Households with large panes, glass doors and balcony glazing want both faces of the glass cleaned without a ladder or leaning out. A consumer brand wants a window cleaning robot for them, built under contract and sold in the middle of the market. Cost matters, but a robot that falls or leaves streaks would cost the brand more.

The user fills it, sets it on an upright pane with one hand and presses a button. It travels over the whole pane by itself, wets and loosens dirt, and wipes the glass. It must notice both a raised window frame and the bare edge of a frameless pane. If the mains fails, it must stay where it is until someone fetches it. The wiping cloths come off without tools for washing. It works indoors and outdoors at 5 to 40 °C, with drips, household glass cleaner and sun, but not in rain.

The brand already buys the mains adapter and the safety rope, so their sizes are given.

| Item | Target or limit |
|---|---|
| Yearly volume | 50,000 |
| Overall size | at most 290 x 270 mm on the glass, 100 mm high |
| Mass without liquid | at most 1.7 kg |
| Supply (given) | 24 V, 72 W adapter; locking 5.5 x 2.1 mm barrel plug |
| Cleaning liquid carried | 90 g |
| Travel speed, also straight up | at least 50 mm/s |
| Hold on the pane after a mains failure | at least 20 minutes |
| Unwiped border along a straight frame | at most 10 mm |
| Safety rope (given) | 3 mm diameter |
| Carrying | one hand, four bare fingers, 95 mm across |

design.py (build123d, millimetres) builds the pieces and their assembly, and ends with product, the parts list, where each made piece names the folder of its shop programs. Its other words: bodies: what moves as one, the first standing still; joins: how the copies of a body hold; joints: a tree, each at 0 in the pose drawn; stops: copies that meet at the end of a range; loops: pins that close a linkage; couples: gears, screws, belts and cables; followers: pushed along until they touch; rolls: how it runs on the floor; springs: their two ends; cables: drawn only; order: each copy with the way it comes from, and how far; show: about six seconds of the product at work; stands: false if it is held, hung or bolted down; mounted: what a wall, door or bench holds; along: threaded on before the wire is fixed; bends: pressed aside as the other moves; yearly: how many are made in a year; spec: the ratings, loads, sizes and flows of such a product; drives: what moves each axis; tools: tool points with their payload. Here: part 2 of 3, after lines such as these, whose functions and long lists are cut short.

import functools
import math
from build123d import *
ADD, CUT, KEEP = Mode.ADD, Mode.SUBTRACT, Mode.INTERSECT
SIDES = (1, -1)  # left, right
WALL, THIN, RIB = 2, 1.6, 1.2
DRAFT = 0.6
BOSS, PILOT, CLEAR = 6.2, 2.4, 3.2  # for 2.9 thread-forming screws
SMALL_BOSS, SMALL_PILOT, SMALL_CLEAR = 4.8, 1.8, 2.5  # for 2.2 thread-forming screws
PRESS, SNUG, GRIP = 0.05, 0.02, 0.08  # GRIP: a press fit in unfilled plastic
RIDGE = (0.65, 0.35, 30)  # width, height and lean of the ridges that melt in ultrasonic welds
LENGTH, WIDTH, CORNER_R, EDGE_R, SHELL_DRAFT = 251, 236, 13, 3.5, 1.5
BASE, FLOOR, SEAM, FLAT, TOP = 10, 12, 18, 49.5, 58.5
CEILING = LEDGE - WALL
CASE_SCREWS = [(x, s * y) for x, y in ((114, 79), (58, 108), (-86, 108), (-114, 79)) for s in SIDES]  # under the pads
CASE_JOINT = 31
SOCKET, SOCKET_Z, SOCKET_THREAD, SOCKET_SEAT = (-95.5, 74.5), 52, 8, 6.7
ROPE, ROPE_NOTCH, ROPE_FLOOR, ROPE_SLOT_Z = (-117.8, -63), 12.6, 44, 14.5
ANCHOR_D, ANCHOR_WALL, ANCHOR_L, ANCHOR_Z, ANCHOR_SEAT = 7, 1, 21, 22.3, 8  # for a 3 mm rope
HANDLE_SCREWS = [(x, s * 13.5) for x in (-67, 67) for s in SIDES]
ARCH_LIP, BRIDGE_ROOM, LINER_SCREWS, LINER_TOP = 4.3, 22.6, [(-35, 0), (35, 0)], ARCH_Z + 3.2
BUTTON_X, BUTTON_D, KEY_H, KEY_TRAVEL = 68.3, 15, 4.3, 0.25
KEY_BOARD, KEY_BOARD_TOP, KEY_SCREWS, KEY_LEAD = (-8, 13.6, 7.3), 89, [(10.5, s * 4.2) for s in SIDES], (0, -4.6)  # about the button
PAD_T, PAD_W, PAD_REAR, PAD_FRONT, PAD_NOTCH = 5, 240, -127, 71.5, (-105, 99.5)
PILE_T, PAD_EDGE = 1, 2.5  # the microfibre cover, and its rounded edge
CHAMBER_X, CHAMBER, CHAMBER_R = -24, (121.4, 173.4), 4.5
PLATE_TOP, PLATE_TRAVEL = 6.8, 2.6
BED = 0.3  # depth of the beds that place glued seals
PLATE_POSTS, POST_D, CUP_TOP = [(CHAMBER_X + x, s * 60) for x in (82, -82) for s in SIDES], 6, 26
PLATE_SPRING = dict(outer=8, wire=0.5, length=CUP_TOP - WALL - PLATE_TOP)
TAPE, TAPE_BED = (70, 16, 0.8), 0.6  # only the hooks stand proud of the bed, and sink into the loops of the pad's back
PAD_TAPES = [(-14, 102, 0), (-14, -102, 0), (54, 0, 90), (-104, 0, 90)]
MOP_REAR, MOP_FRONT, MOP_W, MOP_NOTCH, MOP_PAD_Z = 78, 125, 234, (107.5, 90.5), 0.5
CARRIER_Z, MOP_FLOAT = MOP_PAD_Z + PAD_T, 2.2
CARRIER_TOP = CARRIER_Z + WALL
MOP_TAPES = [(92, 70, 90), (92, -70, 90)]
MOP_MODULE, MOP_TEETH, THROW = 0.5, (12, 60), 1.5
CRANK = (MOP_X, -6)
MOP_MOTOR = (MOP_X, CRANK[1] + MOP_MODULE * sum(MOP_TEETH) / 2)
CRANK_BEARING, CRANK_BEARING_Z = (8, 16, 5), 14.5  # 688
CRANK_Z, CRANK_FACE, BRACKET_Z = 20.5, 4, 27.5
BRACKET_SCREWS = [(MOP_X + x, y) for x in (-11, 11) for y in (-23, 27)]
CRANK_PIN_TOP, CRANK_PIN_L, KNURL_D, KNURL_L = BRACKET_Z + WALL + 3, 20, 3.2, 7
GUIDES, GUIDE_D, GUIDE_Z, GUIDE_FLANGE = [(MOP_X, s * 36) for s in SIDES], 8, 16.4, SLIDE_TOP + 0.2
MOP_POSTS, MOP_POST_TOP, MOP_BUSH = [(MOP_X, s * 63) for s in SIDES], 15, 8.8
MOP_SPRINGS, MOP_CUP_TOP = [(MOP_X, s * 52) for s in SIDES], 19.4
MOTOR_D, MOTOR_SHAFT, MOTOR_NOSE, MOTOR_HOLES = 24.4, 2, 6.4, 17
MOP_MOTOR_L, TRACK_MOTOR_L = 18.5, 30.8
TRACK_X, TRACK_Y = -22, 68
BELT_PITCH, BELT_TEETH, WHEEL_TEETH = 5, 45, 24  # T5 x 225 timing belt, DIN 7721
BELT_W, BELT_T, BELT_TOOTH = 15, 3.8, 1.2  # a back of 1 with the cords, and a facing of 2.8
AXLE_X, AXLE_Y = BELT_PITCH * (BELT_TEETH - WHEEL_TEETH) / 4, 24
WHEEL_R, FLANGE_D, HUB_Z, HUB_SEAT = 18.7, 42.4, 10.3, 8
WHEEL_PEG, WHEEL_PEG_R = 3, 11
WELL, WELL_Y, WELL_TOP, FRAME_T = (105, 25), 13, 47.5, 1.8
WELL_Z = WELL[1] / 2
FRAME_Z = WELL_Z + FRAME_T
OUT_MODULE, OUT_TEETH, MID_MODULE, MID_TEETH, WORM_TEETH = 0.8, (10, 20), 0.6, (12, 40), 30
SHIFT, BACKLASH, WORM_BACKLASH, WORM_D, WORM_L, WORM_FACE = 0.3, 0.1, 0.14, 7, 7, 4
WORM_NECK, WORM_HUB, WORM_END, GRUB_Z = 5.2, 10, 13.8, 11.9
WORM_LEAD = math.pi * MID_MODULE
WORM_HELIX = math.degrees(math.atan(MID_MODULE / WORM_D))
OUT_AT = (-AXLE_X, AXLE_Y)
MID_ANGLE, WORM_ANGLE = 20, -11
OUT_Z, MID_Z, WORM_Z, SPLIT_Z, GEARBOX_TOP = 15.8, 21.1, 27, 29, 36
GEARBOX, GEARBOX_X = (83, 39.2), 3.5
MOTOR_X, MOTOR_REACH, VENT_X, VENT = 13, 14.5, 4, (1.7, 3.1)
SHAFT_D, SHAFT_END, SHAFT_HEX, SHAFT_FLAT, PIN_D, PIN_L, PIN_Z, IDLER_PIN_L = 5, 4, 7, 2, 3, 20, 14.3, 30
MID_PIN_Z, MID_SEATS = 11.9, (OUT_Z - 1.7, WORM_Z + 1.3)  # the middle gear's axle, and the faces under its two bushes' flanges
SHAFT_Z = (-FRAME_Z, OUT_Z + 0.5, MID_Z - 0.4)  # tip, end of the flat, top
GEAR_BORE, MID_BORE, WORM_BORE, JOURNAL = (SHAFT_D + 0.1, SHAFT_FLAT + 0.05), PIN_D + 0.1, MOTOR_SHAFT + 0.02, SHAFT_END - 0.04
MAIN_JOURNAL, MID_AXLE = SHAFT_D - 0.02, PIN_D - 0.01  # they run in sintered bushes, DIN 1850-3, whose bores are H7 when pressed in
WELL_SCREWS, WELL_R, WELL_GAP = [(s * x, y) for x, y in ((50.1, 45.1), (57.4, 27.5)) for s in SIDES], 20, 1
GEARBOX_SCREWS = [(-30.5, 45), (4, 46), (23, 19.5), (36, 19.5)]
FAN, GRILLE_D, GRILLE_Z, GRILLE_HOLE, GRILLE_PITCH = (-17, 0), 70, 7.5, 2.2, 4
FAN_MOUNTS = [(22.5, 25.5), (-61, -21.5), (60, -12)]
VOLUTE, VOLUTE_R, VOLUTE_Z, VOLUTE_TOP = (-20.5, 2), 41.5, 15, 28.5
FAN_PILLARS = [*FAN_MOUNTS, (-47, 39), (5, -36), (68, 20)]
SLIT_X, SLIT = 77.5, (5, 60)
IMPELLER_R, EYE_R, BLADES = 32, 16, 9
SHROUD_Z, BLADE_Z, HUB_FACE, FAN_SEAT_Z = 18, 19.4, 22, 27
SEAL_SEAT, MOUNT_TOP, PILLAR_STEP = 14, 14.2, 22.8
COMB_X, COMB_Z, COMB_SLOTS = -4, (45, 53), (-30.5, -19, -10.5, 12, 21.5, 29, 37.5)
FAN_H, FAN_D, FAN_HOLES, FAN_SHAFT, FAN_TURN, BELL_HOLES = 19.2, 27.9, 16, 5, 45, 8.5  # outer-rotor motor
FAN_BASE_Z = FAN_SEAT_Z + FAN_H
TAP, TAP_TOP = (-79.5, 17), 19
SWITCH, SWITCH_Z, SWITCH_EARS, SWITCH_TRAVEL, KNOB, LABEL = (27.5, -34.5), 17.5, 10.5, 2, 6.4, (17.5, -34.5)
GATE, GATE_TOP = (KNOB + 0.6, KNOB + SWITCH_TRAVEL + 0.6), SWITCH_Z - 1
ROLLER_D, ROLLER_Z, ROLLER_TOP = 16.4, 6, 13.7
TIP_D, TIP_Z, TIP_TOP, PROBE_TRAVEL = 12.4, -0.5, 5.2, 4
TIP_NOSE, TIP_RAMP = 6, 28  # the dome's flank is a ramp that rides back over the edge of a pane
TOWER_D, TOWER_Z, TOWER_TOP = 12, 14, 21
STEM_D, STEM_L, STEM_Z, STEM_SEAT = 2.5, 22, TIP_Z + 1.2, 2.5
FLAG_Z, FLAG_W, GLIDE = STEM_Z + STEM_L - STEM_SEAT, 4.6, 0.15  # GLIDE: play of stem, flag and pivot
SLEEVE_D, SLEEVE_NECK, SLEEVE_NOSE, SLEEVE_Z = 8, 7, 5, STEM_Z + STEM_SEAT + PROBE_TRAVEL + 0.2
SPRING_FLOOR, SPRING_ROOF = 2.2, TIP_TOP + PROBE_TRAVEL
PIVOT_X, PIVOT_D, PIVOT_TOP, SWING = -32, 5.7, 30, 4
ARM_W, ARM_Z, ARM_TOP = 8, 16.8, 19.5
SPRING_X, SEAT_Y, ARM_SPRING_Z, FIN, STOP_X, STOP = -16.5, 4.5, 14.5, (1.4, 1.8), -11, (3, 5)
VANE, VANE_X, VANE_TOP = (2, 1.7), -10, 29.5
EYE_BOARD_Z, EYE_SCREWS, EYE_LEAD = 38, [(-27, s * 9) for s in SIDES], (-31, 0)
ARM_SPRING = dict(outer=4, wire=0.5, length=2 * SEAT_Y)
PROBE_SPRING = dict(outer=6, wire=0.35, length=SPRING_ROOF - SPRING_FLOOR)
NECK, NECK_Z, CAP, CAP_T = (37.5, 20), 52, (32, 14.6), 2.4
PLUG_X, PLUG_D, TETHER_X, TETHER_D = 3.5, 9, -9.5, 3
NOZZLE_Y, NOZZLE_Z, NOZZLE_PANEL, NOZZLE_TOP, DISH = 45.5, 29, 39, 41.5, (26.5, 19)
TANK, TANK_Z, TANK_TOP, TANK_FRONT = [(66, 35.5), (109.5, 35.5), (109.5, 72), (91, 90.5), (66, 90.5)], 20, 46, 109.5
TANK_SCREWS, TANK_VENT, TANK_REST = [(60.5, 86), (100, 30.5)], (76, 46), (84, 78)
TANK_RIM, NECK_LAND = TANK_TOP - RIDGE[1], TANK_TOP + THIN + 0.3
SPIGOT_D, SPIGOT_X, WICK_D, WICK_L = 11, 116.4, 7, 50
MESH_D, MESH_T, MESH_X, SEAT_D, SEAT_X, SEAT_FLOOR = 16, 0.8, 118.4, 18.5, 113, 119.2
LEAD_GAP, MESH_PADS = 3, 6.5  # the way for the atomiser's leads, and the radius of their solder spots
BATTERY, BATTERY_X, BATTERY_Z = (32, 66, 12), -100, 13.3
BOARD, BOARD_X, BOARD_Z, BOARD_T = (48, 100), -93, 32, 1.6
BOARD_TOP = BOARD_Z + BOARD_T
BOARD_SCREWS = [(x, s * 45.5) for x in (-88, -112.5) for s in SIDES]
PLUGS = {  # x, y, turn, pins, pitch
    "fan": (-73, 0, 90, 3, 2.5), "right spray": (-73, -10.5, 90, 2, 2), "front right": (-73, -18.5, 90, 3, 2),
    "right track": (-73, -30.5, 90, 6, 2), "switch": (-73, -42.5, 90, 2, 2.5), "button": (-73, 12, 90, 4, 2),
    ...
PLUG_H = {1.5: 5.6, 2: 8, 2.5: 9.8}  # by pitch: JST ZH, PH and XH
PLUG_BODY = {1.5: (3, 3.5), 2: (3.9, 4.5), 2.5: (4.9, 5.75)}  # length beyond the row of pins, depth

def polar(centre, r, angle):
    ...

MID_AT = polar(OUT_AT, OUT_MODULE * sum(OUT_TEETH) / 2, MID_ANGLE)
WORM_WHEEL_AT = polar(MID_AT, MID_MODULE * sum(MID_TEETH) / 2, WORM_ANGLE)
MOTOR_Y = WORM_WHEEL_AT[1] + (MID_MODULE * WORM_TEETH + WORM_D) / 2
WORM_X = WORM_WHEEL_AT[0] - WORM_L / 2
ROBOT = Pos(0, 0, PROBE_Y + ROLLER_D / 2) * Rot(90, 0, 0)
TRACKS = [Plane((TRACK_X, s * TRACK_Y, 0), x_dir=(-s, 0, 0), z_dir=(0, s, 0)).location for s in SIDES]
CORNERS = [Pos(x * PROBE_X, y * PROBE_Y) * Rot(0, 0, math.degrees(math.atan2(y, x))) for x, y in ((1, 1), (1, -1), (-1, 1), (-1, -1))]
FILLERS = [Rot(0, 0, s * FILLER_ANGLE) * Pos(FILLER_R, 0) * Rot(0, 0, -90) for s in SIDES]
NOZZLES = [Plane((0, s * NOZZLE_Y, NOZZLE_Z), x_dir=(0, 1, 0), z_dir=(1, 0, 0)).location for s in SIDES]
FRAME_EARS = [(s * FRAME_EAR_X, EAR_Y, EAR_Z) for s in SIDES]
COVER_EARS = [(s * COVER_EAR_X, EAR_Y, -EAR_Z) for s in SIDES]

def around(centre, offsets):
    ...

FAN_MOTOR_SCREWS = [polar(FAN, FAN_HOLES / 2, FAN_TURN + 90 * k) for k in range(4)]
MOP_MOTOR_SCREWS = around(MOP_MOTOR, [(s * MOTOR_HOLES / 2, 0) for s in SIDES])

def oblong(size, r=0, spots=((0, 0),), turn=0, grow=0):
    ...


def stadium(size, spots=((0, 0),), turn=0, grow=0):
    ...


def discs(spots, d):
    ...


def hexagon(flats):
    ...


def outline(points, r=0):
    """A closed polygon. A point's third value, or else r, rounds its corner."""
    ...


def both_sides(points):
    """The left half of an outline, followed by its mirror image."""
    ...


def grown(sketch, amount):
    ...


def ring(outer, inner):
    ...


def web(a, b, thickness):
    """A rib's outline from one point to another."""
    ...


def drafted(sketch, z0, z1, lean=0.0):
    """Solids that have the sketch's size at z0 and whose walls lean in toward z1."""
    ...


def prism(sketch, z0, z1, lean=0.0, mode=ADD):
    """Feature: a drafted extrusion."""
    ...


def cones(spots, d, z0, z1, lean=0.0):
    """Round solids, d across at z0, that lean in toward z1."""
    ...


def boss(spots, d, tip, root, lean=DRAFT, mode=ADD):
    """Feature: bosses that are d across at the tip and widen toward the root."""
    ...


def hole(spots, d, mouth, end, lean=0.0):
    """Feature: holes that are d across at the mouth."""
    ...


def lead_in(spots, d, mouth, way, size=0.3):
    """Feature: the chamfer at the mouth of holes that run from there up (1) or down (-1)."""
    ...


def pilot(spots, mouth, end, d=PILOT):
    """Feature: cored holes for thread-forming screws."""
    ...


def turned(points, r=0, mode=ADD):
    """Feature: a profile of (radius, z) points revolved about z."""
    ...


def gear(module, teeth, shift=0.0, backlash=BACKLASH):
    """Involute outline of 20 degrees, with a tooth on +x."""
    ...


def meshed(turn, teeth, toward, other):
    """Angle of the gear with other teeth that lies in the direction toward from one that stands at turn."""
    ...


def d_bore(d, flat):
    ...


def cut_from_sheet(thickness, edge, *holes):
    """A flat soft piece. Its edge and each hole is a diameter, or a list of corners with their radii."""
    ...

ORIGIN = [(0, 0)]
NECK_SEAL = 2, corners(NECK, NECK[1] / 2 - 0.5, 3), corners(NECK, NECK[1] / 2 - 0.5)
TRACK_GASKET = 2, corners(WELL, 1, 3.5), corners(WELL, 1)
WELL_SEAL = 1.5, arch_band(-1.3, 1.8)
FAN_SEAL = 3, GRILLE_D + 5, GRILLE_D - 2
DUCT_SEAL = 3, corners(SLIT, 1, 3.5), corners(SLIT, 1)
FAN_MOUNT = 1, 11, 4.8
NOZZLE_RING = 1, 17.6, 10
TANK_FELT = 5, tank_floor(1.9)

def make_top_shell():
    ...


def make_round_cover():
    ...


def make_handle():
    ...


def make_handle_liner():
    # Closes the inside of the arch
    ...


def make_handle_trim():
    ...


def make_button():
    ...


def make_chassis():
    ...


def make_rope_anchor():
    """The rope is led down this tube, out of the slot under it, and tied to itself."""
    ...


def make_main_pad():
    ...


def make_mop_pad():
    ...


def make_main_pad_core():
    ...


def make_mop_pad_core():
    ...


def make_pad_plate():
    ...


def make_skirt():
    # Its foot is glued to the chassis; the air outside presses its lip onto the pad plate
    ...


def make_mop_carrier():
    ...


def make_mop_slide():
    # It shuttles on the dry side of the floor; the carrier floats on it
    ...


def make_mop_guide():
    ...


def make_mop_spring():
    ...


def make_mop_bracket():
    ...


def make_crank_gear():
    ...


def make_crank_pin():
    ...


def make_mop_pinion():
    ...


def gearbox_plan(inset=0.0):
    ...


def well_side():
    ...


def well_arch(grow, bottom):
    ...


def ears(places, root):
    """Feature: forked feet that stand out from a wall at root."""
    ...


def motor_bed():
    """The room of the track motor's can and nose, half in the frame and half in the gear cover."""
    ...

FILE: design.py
def gearbox_ribs():
    """A partition at the motor's face and a saddle under its can."""
    return oblong((THIN, GEARBOX[1] - 1.6), spots=[(x, WELL_Y + GEARBOX[1] / 2) for x in (MOTOR_X - 0.9, MOTOR_X + VENT_X)])


def make_track_frame():
    idler = [(AXLE_X, AXLE_Y)]
    with BuildPart() as frame:
        prism(well_side(), WELL_Z, FRAME_Z)
        prism(ring(well_arch(WALL, WELL_Y), well_arch(0, 0)), WELL_Z, WELL_GAP - WELL_Z, 0.5)
        for x, y in WELL_SCREWS:
            inward = math.degrees(math.atan2(WELL_TOP - WELL_R - y, math.copysign(WELL[0] / 2 - WELL_R, x) - x))
            prism(web((x, y), polar((x, y), 4, inward), 3.4), WELL_Z, WELL_GAP - WELL_Z, 0.5)
        boss(WELL_SCREWS, BOSS - 0.3, -WELL_Z, WELL_Z, 0.5)  # they stand proud of the rim, and set the squeeze of the seal
        # Gearbox on the outer side
        prism(gearbox_plan(), WELL_Z, FRAME_Z)
        prism(ring(gearbox_plan(), gearbox_plan(FRAME_T)), FRAME_Z, SPLIT_Z, 0.5)
        prism(gearbox_ribs(), FRAME_Z, SPLIT_Z, 0.5)
        boss(GEARBOX_SCREWS, BOSS - 0.3, SPLIT_Z, FRAME_Z)
        add(motor_bed(), mode=CUT)
        boss([OUT_AT], 13, OUT_Z - 0.3, FRAME_Z, 0)
        boss([WORM_WHEEL_AT], 6, MID_Z - 0.6, FRAME_Z)
        boss([MID_AT], 9.4, HUB_Z + 0.2, WELL_Z, 0)
        boss(idler, 9, HUB_Z + 0.2, WELL_Z, 0)
        boss(idler, 8.5, IDLER_PIN_L / 2 + 1.4, FRAME_Z, 0)
        hole([OUT_AT], SHAFT_D + 4 - PRESS, WELL_Z, OUT_Z)
        lead_in([OUT_AT], SHAFT_D + 4, WELL_Z, 1)
        # Blind holes shut the pins in, and wheel and gear their bushes
        hole([MID_AT], 9.4, FRAME_Z, MID_SEATS[0])
        hole([MID_AT], 2 * PIN_D - PRESS, FRAME_Z, MID_SEATS[0] - 2.6)
        lead_in([MID_AT], 2 * PIN_D, MID_SEATS[0], -1)
        hole([WORM_WHEEL_AT], PIN_D + SNUG, MID_Z, PIN_Z)
        hole(idler, SHAFT_D + SNUG, HUB_Z, IDLER_PIN_L / 2)
        lead_in(idler, SHAFT_D, HUB_Z + 0.2, 1)
        pilot(GEARBOX_SCREWS, SPLIT_Z, SPLIT_Z - 7.5)
        hole(GEARBOX_SCREWS, 2.6, WELL_Z, SPLIT_Z - 9, DRAFT)
        pilot(WELL_SCREWS, -WELL_Z, -1.5)
        hole(WELL_SCREWS, 3, FRAME_Z, 0, DRAFT)
        ears(FRAME_EARS, FRAME_Z)
    return frame.part


def make_track_cover():
    idler = [(AXLE_X, AXLE_Y)]
    with BuildPart() as cover:
        prism(well_side(), -WELL_Z, -FRAME_Z)
        boss([OUT_AT], 11.5, -FRAME_Z - 2.2, -FRAME_Z, 0)
        boss(idler, 8.5, -FRAME_Z - 2.2, -FRAME_Z, 0)
        boss(idler, 9, -HUB_Z - 0.2, -WELL_Z, 0)
        hole([OUT_AT], SHAFT_END + 4 - PRESS, -WELL_Z, -IDLER_PIN_L / 2)
        lead_in([OUT_AT], SHAFT_END + 4, -WELL_Z, -1)
        hole(idler, SHAFT_D + SNUG, -HUB_Z, -IDLER_PIN_L / 2 - 0.2)
        lead_in(idler, SHAFT_D, -HUB_Z - 0.2, -1)
        hole(WELL_SCREWS, CLEAR, -WELL_Z, -FRAME_Z)
        ears(COVER_EARS, -FRAME_Z)
    return cover.part


def make_gear_cover():
    # Closes the gearbox
    roof = GEARBOX_TOP - FRAME_T
    with BuildPart() as cover:
        prism(gearbox_plan(0.1), SPLIT_Z, GEARBOX_TOP, 1)
        prism(gearbox_plan(FRAME_T), SPLIT_Z, roof, 1, CUT)
        prism(gearbox_ribs(), roof, SPLIT_Z, 1)
        with BuildPart() as hump:
            with Locations(Plane((0, MOTOR_Y, SPLIT_Z), z_dir=(1, 0, 0)).location):
                boss(ORIGIN, MOTOR_D + 2 * THIN, MOTOR_X - 3, MOTOR_X + 35, 0)
            prism(oblong((GEARBOX_X + GEARBOX[0] / 2 - MOTOR_X + 1.4, 40), spots=[((GEARBOX_X + GEARBOX[0] / 2 + MOTOR_X) / 2 - 1.1, MOTOR_Y)]), roof, roof + 12, 1, KEEP)
        boss(GEARBOX_SCREWS, BOSS - 0.3, SPLIT_Z, roof)
        boss([MID_AT], 9.4, MID_SEATS[1], roof)
        boss([WORM_WHEEL_AT], 6, WORM_Z + WORM_FACE + 0.2, roof)
        add(motor_bed(), mode=CUT)
        hole([WORM_WHEEL_AT], PIN_D + SNUG, MID_Z, PIN_Z + PIN_L + 0.2)
        hole([MID_AT], 2 * PIN_D - PRESS, MID_SEATS[1], MID_SEATS[1] + 2.6)
        hole([MID_AT], 2 * PIN_D - 0.4, MID_SEATS[1], roof, DRAFT)
        lead_in([MID_AT], 2 * PIN_D, MID_SEATS[1], 1)
        lead_in([WORM_WHEEL_AT], PIN_D, WORM_Z + WORM_FACE + 0.2, 1)
        hole(GEARBOX_SCREWS, CLEAR, SPLIT_Z, GEARBOX_TOP)
    return cover.part


def make_track_gasket():
    return cut_from_sheet(*TRACK_GASKET)


def make_well_seal():
    return cut_from_sheet(*WELL_SEAL)


@functools.cache
def wheel():
    """Half of a T5 pulley, without its bore. Two are pegged together through the belt, which then has a flange on each side."""
    side, step, root = BELT_W / 2 + 0.2, 360 / WHEEL_TEETH, WHEEL_R - BELT_TOOTH - 0.2
    shape = ((-0.3, WHEEL_R), (-0.18, root), (0.18, root), (0.3, WHEEL_R))
    pegs, sockets = ([polar((0, 0), WHEEL_PEG_R, s * 30 + 120 * k) for k in range(3)] for s in SIDES)
    with BuildPart() as body:
        prism(outline([polar((0, 0), r, (k + part) * step) for k in range(WHEEL_TEETH) for part, r in shape]), side, 0, 0.5)
        boss(ORIGIN, FLANGE_D, side + 1.2, side, 0)
        hole(ORIGIN, 2 * root - 3.6, side + 1.2, THIN, 1)
        boss(ORIGIN, 11.6, HUB_Z, THIN)
        with PolarLocations(WHEEL_PEG_R - 0.3, 6, 30):
            prism(oblong((10.8, 1.4)), THIN, side - 1, 1)
        boss(sockets, WHEEL_PEG + 3, side - 2, THIN)
        hole(sockets, WHEEL_PEG - GRIP, 0, 4)
        lead_in(sockets, WHEEL_PEG - GRIP, 0, 1)
        boss(pegs, WHEEL_PEG, -3.5, 0, 0)
    return body.part


def make_drive_wheel():
    with BuildPart() as drive:
        add(wheel())
        prism(hexagon(SHAFT_HEX + 0.1), 0, HUB_SEAT, mode=CUT)
        hole(ORIGIN, SHAFT_HEX + 1.5, HUB_Z, HUB_SEAT, 1)
    return drive.part


def make_idler():
    with BuildPart() as idler:
        add(wheel())
        hole(ORIGIN, SHAFT_D + 0.15, 0, HUB_SEAT)
        hole(ORIGIN, SHAFT_D + 0.6, HUB_Z, HUB_SEAT, 1)
        lead_in(ORIGIN, SHAFT_D + 0.6, HUB_Z, -1)
    return idler.part


def make_drive_shaft():
    """Its hexagon drives the wheel, and its two shoulders lie between the flanges of the bushes."""
    tip, gear_end, top = SHAFT_Z
    r, small, wide = MAIN_JOURNAL / 2, JOURNAL / 2, SHAFT_HEX / 2
    with BuildPart() as shaft:
        turned([(0, tip), (small - 0.3, tip), (small, tip + 0.3), (small, -HUB_Z), (wide - 0.2, -HUB_Z), (wide + 0.8, 1 - HUB_Z), (wide + 0.8, HUB_Z - 1), (wide - 0.2, HUB_Z),
                (r, HUB_Z), (r, top - 0.3), (r - 0.3, top), (0, top)])
        prism(hexagon(SHAFT_HEX), tip, top, mode=KEEP)
        prism(oblong((2, 6), spots=[(SHAFT_FLAT + 1, 0)]), gear_end, top, mode=CUT)
    return shaft.part


def make_output_gear():
    with BuildPart() as wheel_gear:
        prism(gear(OUT_MODULE, OUT_TEETH[1], -SHIFT), SHAFT_Z[1], MID_Z - 0.3)
        prism(d_bore(*GEAR_BORE), OUT_Z, MID_Z, mode=CUT)
    return wheel_gear.part


def make_middle_gear():
    with BuildPart() as middle:
        prism(gear(OUT_MODULE, OUT_TEETH[0], SHIFT), OUT_Z, MID_Z)
        prism(gear(MID_MODULE, MID_TEETH[1], -SHIFT), MID_Z, WORM_Z - 0.4)
        hole(ORIGIN, MID_BORE, OUT_Z, WORM_Z)
    return middle.part


def make_worm_wheel(toothed=True):
    twist = math.degrees(WORM_FACE * math.tan(math.radians(WORM_HELIX)) / (MID_MODULE * WORM_TEETH / 2))
    rim = gear(MID_MODULE, WORM_TEETH, backlash=WORM_BACKLASH)
    with BuildPart() as worm_wheel:
        if toothed:
            loft([rim.moved(Pos(0, 0, SPLIT_Z + s * WORM_FACE / 2) * Rot(0, 0, s * twist / 2)) for s in SIDES], ruled=True)
        else:
            boss(ORIGIN, MID_MODULE * (WORM_TEETH + 2), WORM_Z + WORM_FACE, WORM_Z)
        hole(ORIGIN, 13, WORM_Z + WORM_FACE, SPLIT_Z, 2)
        boss(ORIGIN, 6.4, WORM_Z + WORM_FACE, SPLIT_Z, 0)
        prism(gear(MID_MODULE, MID_TEETH[0], SHIFT), MID_Z - 0.4, WORM_Z)
        hole(ORIGIN, PIN_D + 0.12, OUT_Z, GEARBOX_TOP)
    return worm_wheel.part


ON_GRUB = Plane((MOTOR_SHAFT / 2 + 3, 0, GRUB_Z), z_dir=(1, 0, 0)).location


def make_worm():
    """One start, right hand. The groove's middle lies on +x at z = 0."""
    pitch_r, slope = WORM_D / 2, math.tan(math.radians(20))
    tip, root, half = pitch_r + MID_MODULE, pitch_r - 1.25 * MID_MODULE, WORM_LEAD / 4 + 0.03
    section = outline([(r, s * (half + (r - pitch_r) * slope)) for r, s in ((root, -1), (tip + 0.2, -1), (tip + 0.2, 1), (root, 1))])
    with BuildPart() as groove:
        with BuildLine():
            Helix(WORM_LEAD, WORM_LEAD, pitch_r)
        sweep(section.moved(Plane.XZ.location), is_frenet=True)
    with BuildPart() as worm:
        with Locations(Rot(0, 0, 100)):
            boss(ORIGIN, 2 * tip, WORM_L, 0, 0)
        for k in range(-1, math.ceil(WORM_L / WORM_LEAD) + 1):
            add(groove.part.moved(Pos(0, 0, k * WORM_LEAD)), mode=CUT)
        turned([(0, WORM_L), (WORM_NECK / 2, WORM_L), (WORM_NECK / 2, WORM_HUB), (tip, WORM_HUB), (tip, WORM_END), (0, WORM_END)])
        hole(ORIGIN, WORM_BORE, 0, WORM_END)
        with Locations(ON_GRUB):
            hole(ORIGIN, 2, 1, -3.5)
    return worm.part


# ---------------------------------------------------------------- fan


@functools.cache
def volute_plan():
    x, y, end, half = *VOLUTE, SLIT_X + 6.2, SLIT[1] / 2 + 4
    with BuildSketch() as s:
        with Locations(VOLUTE):
            Circle(VOLUTE_R)
        add(outline([(x, y), (x, y + VOLUTE_R), (36, y + VOLUTE_R, 30), (58, half, 30), (end, half, 4), (end, -half, 4), (66, -half, 10), (34, 4, 15), (10, 4)]))
        fillet(s.vertices().sort_by_distance((x + VOLUTE_R, 4, 0))[0], 2)  # the tongue
    return s.sketch


def pillar_webs():
    """Webs that tie the pillars outside the volute to its wall."""
    webs = []
    for x, y in FAN_PILLARS:
        if x < VOLUTE[0] + VOLUTE_R:
            angle = math.degrees(math.atan2(y - VOLUTE[1], x - VOLUTE[0]))
            webs.append(oblong((5, WALL), spots=[polar(VOLUTE, VOLUTE_R + 1.5, angle)], turn=angle))
    return webs


def make_fan_housing():
    floor = VOLUTE_Z + THIN
    with BuildPart() as housing:
        prism(volute_plan(), VOLUTE_TOP, VOLUTE_Z, 1)
        prism(grown(volute_plan(), -THIN), VOLUTE_TOP, floor, 1, CUT)
        for tie in pillar_webs():
            prism(tie, VOLUTE_TOP, VOLUTE_Z, 1)
        for spot in FAN_PILLARS:
            if spot[0] < VOLUTE[0] + VOLUTE_R:
                boss([spot], BOSS + 1 if spot in FAN_MOUNTS else BOSS - 0.3, VOLUTE_Z, VOLUTE_TOP)
            else:
                boss([spot], BOSS - 0.3, VOLUTE_TOP, floor)
        pilot(FAN_PILLARS, VOLUTE_TOP, PILLAR_STEP, SMALL_PILOT)
        pilot(FAN_PILLARS, VOLUTE_Z, PILLAR_STEP)
        # Seats for the two seals
        boss([FAN], FAN_SEAL[1] - 0.6, SEAL_SEAT, VOLUTE_Z, 0)
        hole([FAN], FAN_SEAL[2] - 1, SEAL_SEAT, VOLUTE_Z)
        prism(oblong(SLIT, 1, [(SLIT_X, 0)], grow=3.3), SEAL_SEAT, VOLUTE_Z)
        hole([FAN], 2 * EYE_R + 1.2, VOLUTE_Z, floor)
        prism(oblong(SLIT, 1, [(SLIT_X, 0)]), SEAL_SEAT, floor, mode=CUT)
    return housing.part


def dome_room():
    return cones([FAN], FAN_D + 3.6, VOLUTE_TOP, FAN_BASE_Z, 1.5)

def make_fan_cover():
    top = VOLUTE_TOP + THIN
    with BuildPart() as cover:
        with BuildSketch(Plane.XY.offset(VOLUTE_TOP)):
            add(volute_plan())
            with Locations(*FAN_PILLARS):
                Circle(BOSS / 2 + 3)
        extrude(amount=THIN)
        prism(ring(grown(volute_plan(), -THIN - 0.2), grown(volute_plan(), -THIN - 1.3)), VOLUTE_TOP, VOLUTE_TOP - 1.2)  # tongue
        # A comb keeps the leads that run forward in their places
        prism(web((COMB_X, COMB_SLOTS[0] - 4.5), (COMB_X, COMB_SLOTS[-1] + 4.5), THIN), top, COMB_Z[1], 0.5)
        prism(oblong((3, 4.4), spots=[(COMB_X, y) for y in COMB_SLOTS]), COMB_Z[1], COMB_Z[0], 1, CUT)
        boss([FAN], FAN_D + 6, FAN_BASE_Z + WALL, top, 1.5)
        add(dome_room(), mode=CUT)
        hole(FAN_PILLARS, SMALL_CLEAR, VOLUTE_TOP, top)
        hole(FAN_MOTOR_SCREWS, CLEAR, FAN_BASE_Z, FAN_BASE_Z + WALL)
        prism(oblong((8, 4.4), spots=[(FAN[0] - FAN_D / 2 - 1, FAN[1])]), FAN_BASE_Z + WALL, FAN_BASE_Z - 4, 3, CUT)  # way in for the motor's leads and cooling air
    return cover.part


def make_impeller():
    """Backward-curved blades for a fan that turns clockwise, seen from the handle."""
    back = FAN_SEAT_Z - THIN
    with BuildLine() as curve:
        ThreePointArc((EYE_R + 0.7, 0), polar((0, 0), 24.5, 33), polar((0, 0), IMPELLER_R - 1, 56))
    with BuildSketch() as blade:
        SlotArc(curve.wire(), 1.3)
    with BuildSketch() as ridge:
        SlotArc(curve.wire(), RIDGE[0])
    with BuildPart() as impeller:
        boss(ORIGIN, 2 * IMPELLER_R, back, FAN_SEAT_Z, 0)
        with PolarLocations(0, BLADES):
            prism(blade.sketch, back, BLADE_Z + RIDGE[1], 1.2)
            prism(ridge.sketch, BLADE_Z + RIDGE[1], BLADE_Z, RIDGE[2])
        # Balancing rim: it is clipped, with the welded wheel on its motor, until the rotor runs within G 6.3; it is drawn whole
        turned([(IMPELLER_R - 3, FAN_SEAT_Z), (IMPELLER_R - 1.6, FAN_SEAT_Z), (IMPELLER_R - 1.7, FAN_SEAT_Z + 0.8), (IMPELLER_R - 2.9, FAN_SEAT_Z + 0.8)])
        boss(ORIGIN, 9.5, HUB_FACE, back, 8)
        boss([polar((0, 0), BELL_HOLES, FAN_TURN + 120 * k) for k in range(3)], 4, FAN_SEAT_Z + 2.3, FAN_SEAT_Z, 1)  # pegs in the motor's bell carry the torque
        hole(ORIGIN, FAN_SHAFT + 0.05, HUB_FACE, FAN_SEAT_Z)
        lead_in(ORIGIN, FAN_SHAFT, FAN_SEAT_Z, -1)
    return impeller.part


def make_impeller_shroud():
    with BuildPart() as shroud:
        turned([(EYE_R - 1.4, VOLUTE_Z), (EYE_R, VOLUTE_Z), (EYE_R, SHROUD_Z), (IMPELLER_R, SHROUD_Z), (IMPELLER_R, BLADE_Z), (EYE_R, BLADE_Z),
                (EYE_R, BLADE_Z + 0.8), (EYE_R - 1, BLADE_Z + 0.8), (EYE_R - 1.4, SHROUD_Z)])
    return shroud.part


def make_fan_seal():
    return cut_from_sheet(*FAN_SEAL)


def make_duct_seal():
    return cut_from_sheet(*DUCT_SEAL)


def make_fan_mount():
    """Seals a screw well against the vacuum; the balanced fan is screwed down hard."""
    return cut_from_sheet(*FAN_MOUNT)


# ---------------------------------------------------------------- corners


def make_corner_arm():
    tip, root = FLOOR + 0.2, SEAT_Y + 0.04
    with BuildPart() as arm:
        prism(oblong((-PIVOT_X, ARM_W), spots=[(PIVOT_X / 2, 0)]), ARM_Z, ARM_TOP)
        for end in (TOWER_TOP, TOWER_Z):
            prism(discs(ORIGIN, TOWER_D), ARM_Z, end, 1)
        chamfer(arm.edges().group_by(Axis.Z)[-1], 0.4)
        for end in (PIVOT_TOP - 0.2, FLOOR + 0.05):
            prism(discs([(PIVOT_X, 0)], ARM_W + 0.9), ARM_Z, end, 0.5)
        # Two fins straddle the preloaded spring in its cradle, so the arm has a firm centre
        fork = both_sides([(ARM_Z, root - 0.06), (tip + 0.4, root), (tip, root + 0.4), (tip, root + FIN[1] - 0.1), (ARM_Z, root + FIN[1]), (ARM_TOP, root + FIN[1] - 0.1)])
        extrude(outline([(y, z) for z, y in fork]).moved(Plane.YZ.offset(SPRING_X).location), FIN[0] / 2, both=True)
        prism(stadium((14, 7.4), [(-3.3, 0)]), TOWER_TOP, ARM_TOP, mode=CUT)
        prism(oblong((5, 1.4), spots=[(VANE_X, s * (FLAG_W + GLIDE + 1.35) / 2) for s in SIDES]), ARM_TOP, FLAG_Z + PROBE_TRAVEL + 1.5, 0.5)  # cheeks that guide the flag
        hole(ORIGIN, SLEEVE_NECK - GRIP, TOWER_Z, TOWER_TOP)
        lead_in(ORIGIN, SLEEVE_NECK - GRIP, TOWER_Z, 1)
        boss([(PIVOT_X, 0)], PIVOT_D + GLIDE, PIVOT_TOP, FLOOR, 0.5, CUT)
    return arm.part


def make_probe_sleeve():
    """Guides the stem over 12.8, from a nose that reaches down into the spring."""
    bore, nose, neck = (STEM_D + GLIDE) / 2, SLEEVE_NOSE / 2, SLEEVE_NECK / 2
    with BuildPart() as sleeve:
        turned([(bore + 0.2, SLEEVE_Z), (nose - 0.2, SLEEVE_Z), (nose, SPRING_ROOF), (5.4, SPRING_ROOF), (5.35, SPRING_ROOF + 1.2), (SLEEVE_D / 2, SPRING_ROOF + 1.2),
                (SLEEVE_D / 2 - 0.04, TOWER_Z), (neck, TOWER_Z), (neck, FLAG_Z - 0.3), (neck - 0.3, FLAG_Z), (bore, FLAG_Z), (bore, SLEEVE_Z + 0.2)])
    return sleeve.part


def make_roller():
    r, web = ROLLER_D / 2, SPRING_ROOF + 1.4
    with BuildPart() as roller:
        turned([(TIP_D / 2 + 0.35, ROLLER_Z), (r - 0.08, ROLLER_Z, 0.6), (r, ROLLER_TOP - 0.7), (r - 0.7, ROLLER_TOP), (SLEEVE_D / 2 + 0.12, ROLLER_TOP),
                (SLEEVE_D / 2 + 0.12, web), (TIP_D / 2 + 0.28, web)])
    return roller.part


def make_probe():
    """The flag on the stem, with the vane that shades the sensor while the tip is on the glass."""
    top, tail = FLAG_Z + STEM_SEAT, VANE_X - 2.5
    with BuildPart() as probe:
        prism(stadium((FLAG_W - tail, FLAG_W), [(tail / 2, 0)]), FLAG_Z, top)
        prism(oblong(VANE, spots=[(VANE_X, 0)]), VANE_TOP, top, -0.5)
        hole(ORIGIN, STEM_D - GRIP, FLAG_Z, top)
    return probe.part


def make_probe_tip():
    r, ramp, hub = TIP_D / 2, math.radians(TIP_RAMP), STEM_Z + STEM_SEAT
    apex = TIP_Z - TIP_NOSE * (1 / math.cos(ramp) - 1)
    shoulder = apex + r * math.tan(ramp)
    with BuildPart() as tip:
        with BuildSketch(Plane.XZ):
            add(outline([(0, apex, TIP_NOSE), (r, shoulder, 1.2), (r - 0.05, TIP_TOP), (0.05 - r, TIP_TOP), (-r, shoulder, 1.2)]))
            split(bisect_by=Plane.YZ)
        revolve(axis=Axis.Z)
        turned([(0, TIP_TOP), (0, hub), (SLEEVE_NOSE / 2 - 0.1, hub), (SLEEVE_NOSE / 2, SPRING_FLOOR), (3.5, SPRING_FLOOR), (r - 1.4, shoulder + 0.7), (r - 1.3, TIP_TOP)], mode=CUT)
        hole(ORIGIN, STEM_D - GRIP, hub, STEM_Z)
    return tip.part


def coil(outer, wire, length):
    with BuildPart() as spring:
        boss(ORIGIN, outer, length, 0, 0)
        hole(ORIGIN, outer - 2 * wire, 0, length)
    return spring.part


def make_plate_spring():
    return coil(**PLATE_SPRING)


def make_arm_spring():
    return coil(**ARM_SPRING)


def make_probe_spring():
    return coil(**PROBE_SPRING)


# ---------------------------------------------------------------- spray


def tank_plan(side):
    return outline([(x, side * y) for x, y in TANK], 5)


def tank_room(side):
    return drafted(grown(tank_plan(side), -THIN), TANK_RIM, TANK_Z + THIN, 1)


def tank(side):
    with BuildPart() as tray:
        prism(tank_plan(side), TANK_RIM, TANK_Z, 1)
        with Locations(NOZZLES[side < 0]):
            boss(ORIGIN, SPIGOT_D, SPIGOT_X, TANK_FRONT - 1)
        add(tank_room(side), mode=CUT)
        with Locations(NOZZLES[side < 0]):
            hole(ORIGIN, WICK_D, SPIGOT_X, TANK_FRONT - 4, DRAFT)
    return tray.part


def make_left_tank():
    return tank(1)


def make_right_tank():
    return tank(-1)


def tank_lid(side):
    top, screws = TANK_TOP + THIN, [(x, side * y) for x, y in TANK_SCREWS]
    with BuildPart() as lid:
        with BuildSketch(Plane.XY.offset(TANK_TOP)):
            add(tank_plan(side))
            add(stadium((16, 8), around(screws[0], [(4, 0)])))
            add(stadium((16, 8), around(screws[1], [(0, 4 * side)]), 90))
            add(stadium(NECK, grow=3.4).moved(FILLERS[side < 0]))
        extrude(amount=THIN)
        prism(ring(grown(tank_plan(side), -THIN - 0.15), grown(tank_plan(side), -THIN - 1.15)), TANK_TOP, TANK_RIM - 1.2)  # tongue
        prism(ring(grown(tank_plan(side), (RIDGE[0] - THIN) / 2), grown(tank_plan(side), -(RIDGE[0] + THIN) / 2)), TANK_TOP, TANK_RIM, RIDGE[2])
        hole(screws, CLEAR, TANK_TOP, top)
        hole([(TANK_VENT[0], side * TANK_VENT[1])], 2, TANK_TOP, top)
        with Locations(FILLERS[side < 0]):
            prism(stadium(NECK, grow=3), top, NECK_LAND)  # land for the neck's seal
            prism(stadium(NECK), top, NECK_Z + 0.8, 1)
            prism(stadium(NECK, grow=-1.5), NECK_Z, NECK_Z + 1, mode=CUT)
            prism(stadium(NECK, grow=-2.6), TANK_TOP, NECK_Z - THIN, 1, CUT)
            hole([(PLUG_X, 0)], PLUG_D, NECK_Z, TANK_TOP)
            hole([(TETHER_X, 0)], TETHER_D, NECK_Z, TANK_TOP)
    return lid.part


def make_left_tank_lid():
    return tank_lid(1)


def make_right_tank_lid():
    return tank_lid(-1)


def make_neck_seal():
    """Shuts the gap between filler neck and shell, so that spilt water stays outside."""
    return cut_from_sheet(*NECK_SEAL)


def make_tank_felt():
    """Lines the tank's floor and leads the water to the wick, whichever way the robot points."""
    return cut_from_sheet(*TANK_FELT)


def make_filler_cap():
    top, tab = NECK_Z + CAP_T, 4.5
    with BuildPart() as cap:
        with BuildSketch(Plane.XY.offset(NECK_Z)) as shape:
            add(stadium((CAP[0] - tab, CAP[1]), [(-tab / 2, 0)]))
            add(stadium((14, 9), [(CAP[0] / 2 - 7, 0)]))
            fillet(shape.vertices().filter_by(lambda v: 8 < v.X < 11), 2)
        extrude(amount=CAP_T)
        fillet(cap.edges().group_by(Axis.Z)[-1], 0.6)
        # A plug with a bead, and a barbed peg that keeps the cap on the lid
        for x, d, bead in ((PLUG_X, PLUG_D + 1, 0.5), (TETHER_X, TETHER_D + 0.4, 1)):
            boss([(x, 0)], d, NECK_Z - THIN - 0.2, NECK_Z, 0)
            boss([(x, 0)], d + bead, NECK_Z - THIN - 0.2, NECK_Z - 4.4, -22)
        hole([(PLUG_X, 0)], 7.6, top, top - 1.4, 30)
    return cap.part


def make_nozzle_plate():
    """Drawn with z along the spray, about the nozzle's axis."""
    front, low, high = LENGTH / 2, SEAM - NOZZLE_Z + 0.1, NOZZLE_TOP - NOZZLE_Z - 0.1
    panel = oblong((NOZZLE_PANEL - 0.2, high - low), spots=[(0, (high + low) / 2)])
    face = Plane((0, low, front), z_dir=(0, math.tan(math.radians(SHELL_DRAFT)), 1))
    with BuildPart() as plate:
        # The flange bears on the back of the shell's wall and keeps the seals squeezed; the panel lies flush with the wall's face
        prism(oblong((NOZZLE_PANEL + 3, high - low + 1.5), spots=[(0, (high + low + 1.5) / 2)]), front - 4.1, front)
        split(bisect_by=face.offset(-WALL - 0.02), keep=Keep.BOTTOM)
        prism(panel, front - 2.7, front + 1)
        split(bisect_by=face, keep=Keep.BOTTOM)
        prism(grown(panel, -1.3), front - 4.1, front - 2.5, mode=CUT)
        boss(ORIGIN, SEAT_D + 2.8, SEAT_X, front - 2)
        with BuildPart() as bulge:
            with BuildSketch(Plane.XY.offset(front - 2)):
                Ellipse(DISH[0] / 2 + 1, DISH[1] / 2)
            with BuildSketch(Plane.XY.offset(SEAT_FLOOR + 1)):
                Ellipse(8, 6)
            loft()
        hole(ORIGIN, SEAT_D - 0.2, SEAT_X, SEAT_FLOOR, DRAFT)
        lead_in(ORIGIN, SEAT_D - 0.2, SEAT_X, 1)
        with BuildSketch(Plane.XY.offset(front + 0.1)):
            Ellipse(DISH[0] / 2 + 0.5, DISH[1] / 2 + 0.3)
        with BuildSketch(Plane.XY.offset(SEAT_FLOOR + 1.3)):
            Ellipse(5, 4.5)
        loft(mode=CUT)
        hole(ORIGIN, 6, SEAT_FLOOR, front)
        # Way for the atomiser's leads and room for their solder spots, on the dry side of the disc; a dab of silicone shuts it
        prism(oblong((LEAD_GAP, 7), spots=[(0, MESH_PADS + 2.3)]), SEAT_X, SEAT_FLOOR + 0.5, 1, CUT)
    return plate.part


def make_nozzle_seat():
    r, bore, bed = SEAT_D / 2, SPIGOT_D / 2 - 0.45, MESH_X - MESH_T + 0.2
    with BuildPart() as seat:
        turned([(bore, SEAT_X), (r, SEAT_X), (r, MESH_X), (MESH_D / 2, MESH_X), (MESH_D / 2, bed), (WICK_D / 2 + 0.2, bed), (WICK_D / 2 + 0.2, SPIGOT_X), (bore, SPIGOT_X)])
    return seat.part


def make_nozzle_ring():
    """Cushions the dry face of the disc; the leads pass through its gap."""
    with BuildPart() as cushion:
        add(cut_from_sheet(*NOZZLE_RING))
        prism(oblong((LEAD_GAP, MESH_D / 2), spots=[(0, MESH_D / 2)]), 0, NOZZLE_RING[0], mode=CUT)
    return cushion.part


# ---------------------------------------------------------------- circuit boards, bare

MAIN_BOARD_HOLES = [*[(x, y, 3.2) for x, y in BOARD_SCREWS], (*TAP, 4.4)]
EYE_BOARD_EDGE = both_sides([(-2.5, 3), (-4, 4.5), (-14, 4.5), (-22, 12.2), (-31, 12.2), (-35, 8)])


def make_main_board():
    with BuildPart() as board:
        prism(oblong(BOARD, 3, [(BOARD_X, 0)]), 0, BOARD_T)
        for x, y, d in MAIN_BOARD_HOLES:
            hole([(x, y)], d, 0, BOARD_T)
    return board.part


def make_corner_board():
    with BuildPart() as board:
        prism(outline(EYE_BOARD_EDGE), 0, BOARD_T)
        hole(EYE_SCREWS, 2.3, 0, BOARD_T)  # close on the screws, which place the beam over the vane
    return board.part


def make_button_board():
    with BuildPart() as board:
        prism(outline(both_sides([(x, KEY_BOARD[2]) for x in KEY_BOARD[:2]]), 3), 0, BOARD_T)
        hole(KEY_SCREWS, 2.4, 0, BOARD_T)
    return board.part


# ---------------------------------------------------------------- bought parts


def pan_screw(d, length, head_d, head_h, point, flange=0):
    """Origin under the head, shank toward -z."""
    r = d / 2
    with BuildPart() as screw:
        turned([(0, -length), (r * (0.2 if point > 1 else 0.75), -length), (r, point - length), (r, 0), (head_d / 2, 0), (head_d / 2, head_h, head_h * 0.6), (0, head_h)])
        if flange:
            boss(ORIGIN, flange, 0.7, 0, 0)
        for turn in (0, 90):
            prism(oblong((d, d / 4), turn=turn), head_h, head_h * 0.45, mode=CUT)
    return screw.part


def make_tapping_screw(length):
    return pan_screw(2.9, length, 5.5, 2.4, 2.3)


def make_small_screw():
    return pan_screw(2.2, 6.5, 4.2, 1.8, 1.8)


def make_washer_screw():
    return pan_screw(2.9, 6.5, 5.5, 2.4, 1.2, 9)


def make_nut(d, flats, height, collar=0):
    with BuildPart() as nut:
        with BuildSketch():
            RegularPolygon(flats / 2, 6, major_radius=False)
            Circle(d / 2, mode=CUT)
        extrude(amount=height)
        r = flats / 2
        turned([(0, 0), (r, 0), (r + 1.4, 0.8), (r + 1.4, height - 0.8), (r, height), (0, height)], mode=KEEP)
        if collar:
            turned([(d / 2, height), (r - 0.25, height), (r - 0.25, height + collar, 0.6), (d / 2, height + collar)])
    return nut.part


def make_set_screw():
    with BuildPart() as screw:
        turned([(0, -3), (0.75, -3), (1, -2.75), (1, 0), (0, 0)])
        with BuildSketch():
            RegularPolygon(0.45, 6, major_radius=False)
        extrude(amount=-1.2, mode=CUT)
    return screw.part


def make_pin(d, length):
    with BuildPart() as pin:
        boss(ORIGIN, d, length, 0, 0)
        chamfer(pin.edges().filter_by(GeomType.CIRCLE), d / 10)
    return pin.part


def make_belt():
    step, half = 360 / WHEEL_TEETH, BELT_PITCH / 2
    # The run is a whole number of pitches and a half, so the idler's teeth stand half a pitch from the drive wheel's
    teeth = [Pos(-AXLE_X, 0) * Rot(0, 0, 90 + k * step) * Pos(WHEEL_R, 0) for k in range(WHEEL_TEETH // 2 + 1)]
    teeth += [Pos(AXLE_X, 0) * Rot(0, 0, (k + 0.5) * step - 90) * Pos(WHEEL_R, 0) for k in range(WHEEL_TEETH // 2)]
    teeth += [Pos(k * BELT_PITCH - AXLE_X, s * WHEEL_R) * Rot(0, 0, 90 * s) for s in SIDES for k in range(1, round((2 * AXLE_X + half) / BELT_PITCH))]
    tooth = outline([(0.3, -1.43), (0.3, 1.43), (-BELT_TOOTH, 0.78), (-BELT_TOOTH, -0.78)])
    with BuildPart() as belt:
        with BuildSketch():
            SlotCenterToCenter(2 * AXLE_X, 2 * (WHEEL_R + BELT_T))
            SlotCenterToCenter(2 * AXLE_X, 2 * WHEEL_R, mode=CUT)
            with Locations(*teeth):
                add(tooth)
        extrude(amount=BELT_W / 2, both=True)
    return belt.part


def make_push_on_clip():
    r = PIN_D / 2 - 0.01
    with BuildPart() as clip:
        turned([(r, 0.8), (3.3, 0), (4.85, 0), (4.85, 0.25), (3.4, 0.25), (r, 1.1)])
    return clip.part


def make_bush(bore, length, wall=2):
    """The flange is as thick as the wall and stands on z = 0; the body goes down."""
    r, end = bore / 2, wall - length
    with BuildPart() as bush:
        turned([(r, end), (r + wall - 0.3, end), (r + wall, end + 0.3), (r + wall, 0), (r + 2 * wall, 0), (r + 2 * wall, wall), (r, wall)])
    return bush.part


def make_bearing_ring(inner, outer):
    with BuildPart() as race:
        boss(ORIGIN, outer, CRANK_BEARING[2], 0, 0)
        hole(ORIGIN, inner, 0, CRANK_BEARING[2])
    return race.part


def make_motor_can(length, encoder):
    """The face lies on z = 0 and the shaft points to +z."""
    with BuildPart() as can:
        turned([(0, -length), (MOTOR_D / 2, -length), (MOTOR_D / 2, 0, 0.8), (MOTOR_NOSE / 2, 0), (MOTOR_NOSE / 2, 1.7), (0, 1.7)])
        prism(oblong((0.5, 2), spots=[(s * 9, 0) for s in SIDES]), -length, -length - 3)  # terminals
        prism(oblong((VENT[1], 2.4), spots=[(0, s * MOTOR_D / 2) for s in SIDES]), VENT[0] / 2 - VENT_X, -VENT[0] / 2 - VENT_X, mode=CUT)
        if encoder:
            boss(ORIGIN, MOTOR_D - 2, -length - 2.6, -length - 1.4, 0)  # its board
            prism(oblong((3, 1.5), spots=[(0, s * 6.2) for s in SIDES]), -length - 2.6, -length - 6)  # Hall sensors
        else:
            hole([(s * MOTOR_HOLES / 2, 0) for s in SIDES], 2, 0, -3)
        hole(ORIGIN, MOTOR_SHAFT + 0.06, 2, -length - 3 if encoder else 1 - length)
    return can.part


def make_motor_shaft(length, reach, encoder):
    with BuildPart() as shaft:
        boss(ORIGIN, MOTOR_SHAFT, reach, -length - 6.5 if encoder else 1.1 - length, 0)
        chamfer(shaft.edges().group_by(Axis.Z)[-1], 0.2)
        if encoder:
            boss(ORIGIN, 9, -length - 6, -length - 3, 0)  # magnet ring
        else:
            with PolarLocations(MOTOR_SHAFT / 2, 8):
                prism(oblong((0.16, 0.16), turn=45), reach, reach - 5, mode=CUT)  # straight knurl
    return shaft.part


def make_fan_stator():
    holes = [polar((0, 0), FAN_HOLES / 2, 90 * k) for k in range(4)]
    with BuildPart() as stator:
        turned([(2.3, 0), (12, 0), (12, 3.5), (4.4, 3.5), (4.4, 4.2), (10, 4.2), (10, 6.5), (11, 6.5), (11, 13.5), (10, 13.5), (10, 16.2), (2.3, 16.2)])
        hole(holes, 3, 0, 3.5)
    return stator.part


def make_fan_rotor():
    r = FAN_D / 2
    with BuildPart() as bell:
        turned([(0, 0.5), (2.2, 0.5), (2.2, 16.7), (11.25, 16.7), (11.25, 4), (r, 4), (r, FAN_H - 1.6), (r - 0.6, FAN_H - 1), (5.5, FAN_H - 1), (5.5, FAN_H),
                (FAN_SHAFT / 2, FAN_H), (FAN_SHAFT / 2, FAN_H + 12.5), (2, FAN_H + 13), (0, FAN_H + 13)])
        hole([polar((0, 0), BELL_HOLES, 60 * k) for k in range(6)], 4.4, 16, FAN_H)
    return bell.part


def make_dc_socket():
    """For a 5.5 x 2.1 barrel plug, whose lock ring screws on the 3/8-32 collar; the panel's face is z = 0."""
    with BuildPart() as socket:
        turned([(0, -10), (3.25, -10), (3.25, -7), (SOCKET_THREAD / 2, -7), (SOCKET_THREAD / 2, 0), (4.76, 0), (4.76, 3, 0.5), (2.9, 3), (2.9, -6.5), (1, -6.5), (1, 1.5, 0.6), (0, 1.5)])
        prism(oblong((0.4, 2), spots=[(s * 1.5, 0) for s in SIDES]), -10, -13)
    return socket.part


def make_slide_switch():
    with BuildPart() as switch:
        prism(oblong((9.6, 2 * SWITCH_EARS + 5), 2), 0, 0.6)
        prism(oblong(GATE, 1, grow=3), 0, 0.6)
        prism(oblong((8, 15)), 0.6, 7.6)
        prism(oblong((2, 0.5), spots=[(0, s * 2) for s in SIDES]), 7.6, 10.6)
        prism(oblong((KNOB + 0.1, KNOB + SWITCH_TRAVEL)), 0, 3, mode=CUT)
        hole([(0, s * SWITCH_EARS) for s in SIDES], SMALL_CLEAR, 0, 1)
    return switch.part


def make_switch_knob():
    with BuildPart() as knob:
        prism(oblong((KNOB, KNOB), 0.8), 2.95, -9)
        chamfer(knob.edges().group_by(Axis.Z)[0], 0.5)
    return knob.part


def make_key_body():
    with BuildPart() as key:
        prism(oblong((6, 6)), 0, 3.5)
        prism(oblong((9, 0.7), spots=[(0, s * 2.25) for s in SIDES]), 0, 0.3)
        hole(ORIGIN, 3.7, 3.5, 2.2)
    return key.part


def make_key_plunger():
    with BuildPart() as plunger:
        boss(ORIGIN, 3.5, KEY_H, 2.7, 0)
    return plunger.part


def make_slot_sensor():
    with BuildPart() as sensor:
        prism(oblong((13, 6)), 0, 10)
        prism(oblong((5, 6)), 2.5, 10, mode=CUT)
    return sensor.part


def make_pressure_sensor():
    with BuildPart() as sensor:
        prism(oblong((7, 7)), 0, 3.5)
        boss(ORIGIN, 3, 8.5, 3.5, 0)
        hole(ORIGIN, 1, 8.5, 3)
    return sensor.part


@functools.cache
def make_plug(pins, pitch):
    """A keyed board socket with its plug in."""
    ends, depth = PLUG_BODY[pitch]
    length = (pins - 1) * pitch + ends
    with BuildPart() as plug:
        prism(oblong((length, depth)), 0, PLUG_H[pitch] - 2)
        prism(oblong((length - 1, depth - 1.2)), 0, PLUG_H[pitch])
        prism(oblong((1, 1), spots=[(0, depth / 2 - 0.4)]), 2, PLUG_H[pitch] - 0.5)  # key
    return plug.part


def make_battery():
    with BuildPart() as battery:
        prism(oblong(BATTERY[:2], 2), 0, BATTERY[2])
        fillet(battery.edges().filter_by(Plane.XY), 1)
    return battery.part


def make_atomiser():
    with BuildPart() as disc:
        boss(ORIGIN, MESH_D, MESH_X, MESH_X - MESH_T, 0)
    return disc.part


def make_wick():
    """It stands on the tank's rear wall, which presses it on the atomiser."""
    with BuildPart() as wick:
        boss(ORIGIN, WICK_D, MESH_X - MESH_T, MESH_X - MESH_T - WICK_L, 0)
    return wick.part


def make_vent_patch():
    with BuildPart() as patch:
        boss(ORIGIN, 8, 0.3, 0, 0)
    return patch.part


def make_tape():
    with BuildPart() as tape:
        prism(oblong(TAPE[:2], 2), 0, TAPE[2])
    return tape.part


# ---------------------------------------------------------------- assembly

OVER = Rot(180, 0, 0)
UNITS = [ROBOT * frame for frame in TRACKS]
PODS = [ROBOT * frame for frame in CORNERS]
SPRAYS = [ROBOT * frame for frame in NOZZLES]
MID_TURN = meshed(0, OUT_TEETH[1], MID_ANGLE, OUT_TEETH[0])
WORM_WHEEL_TURN = meshed(MID_TURN, MID_TEETH[1], WORM_ANGLE, MID_TEETH[0])
WORM_TURN = ((WORM_X - WORM_WHEEL_AT[0]) / WORM_LEAD - (90 - WORM_WHEEL_TURN) * WORM_TEETH / 360) % 1 * 360
ON_WORM = Plane((WORM_X, MOTOR_Y, SPLIT_Z), x_dir=(0, -1, 0), z_dir=(1, 0, 0)).location * Rot(0, 0, WORM_TURN)
ON_MOTOR = Plane((MOTOR_X, MOTOR_Y, SPLIT_Z), x_dir=(0, 1, 0), z_dir=(-1, 0, 0)).location
ON_FAN_MOTOR = Pos(*FAN, FAN_BASE_Z) * Rot(0, 0, FAN_TURN) * OVER
ON_MOP_MOTOR = Pos(*MOP_MOTOR, BRACKET_Z + WALL) * OVER
ECCENTRIC = (CRANK[0] + THROW, CRANK[1], CRANK_BEARING_Z)


def copies(piece, spots=ORIGIN, z=0, turn=Location(), frames=(ROBOT,)):
    """One copy of a piece on each spot of each frame."""
    return [frame * Pos(*spot, z) * turn * piece for frame in frames for spot in spots]


def plugs(pins, pitch):
    return [ROBOT * Pos(x, y, BOARD_TOP) * Rot(0, 0, turn) * make_plug(pins, pitch) for x, y, turn, *kind in PLUGS.values() if kind == [pins, pitch]]


if __name__ == "__main__":
    screw, long_screw, gear_bush = make_tapping_screw(9.5), make_tapping_screw(13), make_bush(PIN_D, 4, 1.5)
    small_screw, washer_screw, tape, drive_wheel, idler = make_small_screw(), make_washer_screw(), make_tape(), make_drive_wheel(), make_idler()
    assembly = Compound(children=[
        ROBOT * make_chassis(),  # Chassis-1
        ROBOT * make_top_shell(),  # Top shell-1
        *copies(screw, CASE_SCREWS, CASE_JOINT - WALL, OVER),  # Case screw
        ROBOT * make_round_cover(),  # Round cover-1
        ROBOT * make_handle(),  # Handle-1
        *copies(long_screw, HANDLE_SCREWS, CEILING, OVER),  # Handle screw
        ROBOT * make_handle_liner(),  # Handle liner-1
        *copies(small_screw, LINER_SCREWS, LINER_TOP - 1.4, OVER),  # Liner screw
        ROBOT * make_handle_trim(),  # Handle trim-1
        ROBOT * Pos(BUTTON_X, 0) * make_button(),  # Button-1
        ROBOT * Pos(BUTTON_X, 0, KEY_BOARD_TOP - BOARD_T) * make_button_board(),  # Button board-1
        ROBOT * Pos(BUTTON_X, 0, KEY_BOARD_TOP) * make_key_body(),  # Key switch-1
        ROBOT * Pos(BUTTON_X, 0, KEY_BOARD_TOP) * make_key_plunger(),  # Key plunger-1
        *copies(small_screw, around((BUTTON_X, 0), KEY_SCREWS), KEY_BOARD_TOP - BOARD_T, OVER),  # Button board screw
        ROBOT * Pos(*SOCKET, SOCKET_Z) * make_dc_socket(),  # DC socket-1
        ROBOT * Pos(*SOCKET, SOCKET_Z - WALL) * OVER * make_nut(SOCKET_THREAD, 13, 4),  # Socket nut-1
        ROBOT * Pos(*ROPE, ANCHOR_Z) * make_rope_anchor(),  # Rope anchor-1
        ROBOT * make_left_tank(),  # Left tank-1
        ROBOT * make_right_tank(),  # Right tank-1
        ROBOT * make_left_tank_lid(),  # Left tank lid-1
        ROBOT * make_right_tank_lid(),  # Right tank lid-1
        *copies(screw, [(x, s * y) for s in SIDES for x, y in TANK_SCREWS], TANK_TOP, OVER),  # Tank screw
        *[ROBOT * Pos(0, s * NOZZLE_Y, TANK_Z + THIN + TANK_FELT[0] * (s < 0)) * Rot(180 * (s < 0), 0, 0) * make_tank_felt() for s in SIDES],  # Tank felt
        *copies(make_vent_patch(), [(TANK_VENT[0], s * TANK_VENT[1]) for s in SIDES], TANK_TOP + THIN),  # Vent patch
        *copies(make_neck_seal(), z=NECK_LAND, frames=[ROBOT * frame for frame in FILLERS]),  # Neck seal
        *copies(make_filler_cap(), frames=[ROBOT * frame for frame in FILLERS]),  # Filler cap
        *copies(make_nozzle_plate(), frames=SPRAYS),  # Nozzle plate
        *copies(make_nozzle_seat(), frames=SPRAYS),  # Nozzle seat
        *copies(make_atomiser(), frames=SPRAYS),  # Atomiser
        *copies(make_nozzle_ring(), z=MESH_X, frames=SPRAYS),  # Nozzle ring
        *copies(make_wick(), frames=SPRAYS),  # Wick
        ROBOT * make_pad_plate(),  # Pad plate-1
        ROBOT * make_main_pad(),  # Main pad-1
        ROBOT * Pos(0, 0, PILE_T) * make_main_pad_core(),  # Main pad core-1
        *[ROBOT * Pos(x, y, PAD_T + TAPE_BED - TAPE[2]) * Rot(0, 0, turn) * tape for x, y, turn in PAD_TAPES],  # Pad tape
        ROBOT * Pos(CHAMBER_X, 0) * make_skirt(),  # Skirt-1
        *copies(make_plate_spring(), PLATE_POSTS, PLATE_TOP),  # Plate spring
        *copies(washer_screw, PLATE_POSTS, CUP_TOP),  # Plate screw
        ROBOT * make_mop_carrier(),  # Mop carrier-1
        ROBOT * Pos(0, 0, MOP_PAD_Z) * make_mop_pad(),  # Mop pad-1
        ROBOT * Pos(0, 0, MOP_PAD_Z + PILE_T) * make_mop_pad_core(),  # Mop pad core-1
        *[ROBOT * Pos(x, y, CARRIER_Z + TAPE_BED - TAPE[2]) * Rot(0, 0, turn) * tape for x, y, turn in MOP_TAPES],  # Mop tape

        ROBOT * make_mop_slide(),  # Mop slide-1
        *copies(make_mop_spring(), MOP_SPRINGS, CARRIER_TOP),  # Mop spring
        *copies(washer_screw, MOP_POSTS, MOP_POST_TOP),  # Carrier screw
        *copies(make_mop_guide(), GUIDES),  # Mop guide
        *copies(small_screw, GUIDES, GUIDE_Z + 1.3),  # Guide screw
        ROBOT * make_mop_bracket(),  # Mop bracket-1
        *copies(screw, BRACKET_SCREWS, BRACKET_Z + WALL),  # Bracket screw
        ROBOT * ON_MOP_MOTOR * make_motor_can(MOP_MOTOR_L, False),  # Mop motor-1
        ROBOT * ON_MOP_MOTOR * make_motor_shaft(MOP_MOTOR_L, 9.5, False),  # Mop motor shaft-1
        *copies(pan_screw(2, 4, 4, 1.6, 0.25), MOP_MOTOR_SCREWS, BRACKET_Z, OVER),  # Mop motor screw
        ROBOT * Pos(*MOP_MOTOR) * Rot(0, 0, meshed(0, MOP_TEETH[1], 90, MOP_TEETH[0])) * make_mop_pinion(),  # Mop pinion-1
        ROBOT * Pos(*CRANK) * make_crank_gear(),  # Crank gear-1
        ROBOT * Pos(*CRANK, CRANK_PIN_TOP) * make_crank_pin(),  # Crank pin-1
        ROBOT * Pos(*CRANK, CRANK_BEARING_Z - 0.4) * OVER * make_push_on_clip(),  # Crank pin clip-1
        ROBOT * Pos(*ECCENTRIC) * make_bearing_ring(CRANK_BEARING[0], 10.6),  # Crank bearing inner ring-1
        ROBOT * Pos(*ECCENTRIC) * make_bearing_ring(10.7, CRANK_BEARING[1]),  # Crank bearing outer ring-1
        *copies(make_track_gasket(), [(TRACK_X, s * TRACK_Y) for s in SIDES], FLOOR - BED),  # Track gasket
        *copies(make_track_frame(), frames=UNITS),  # Track frame
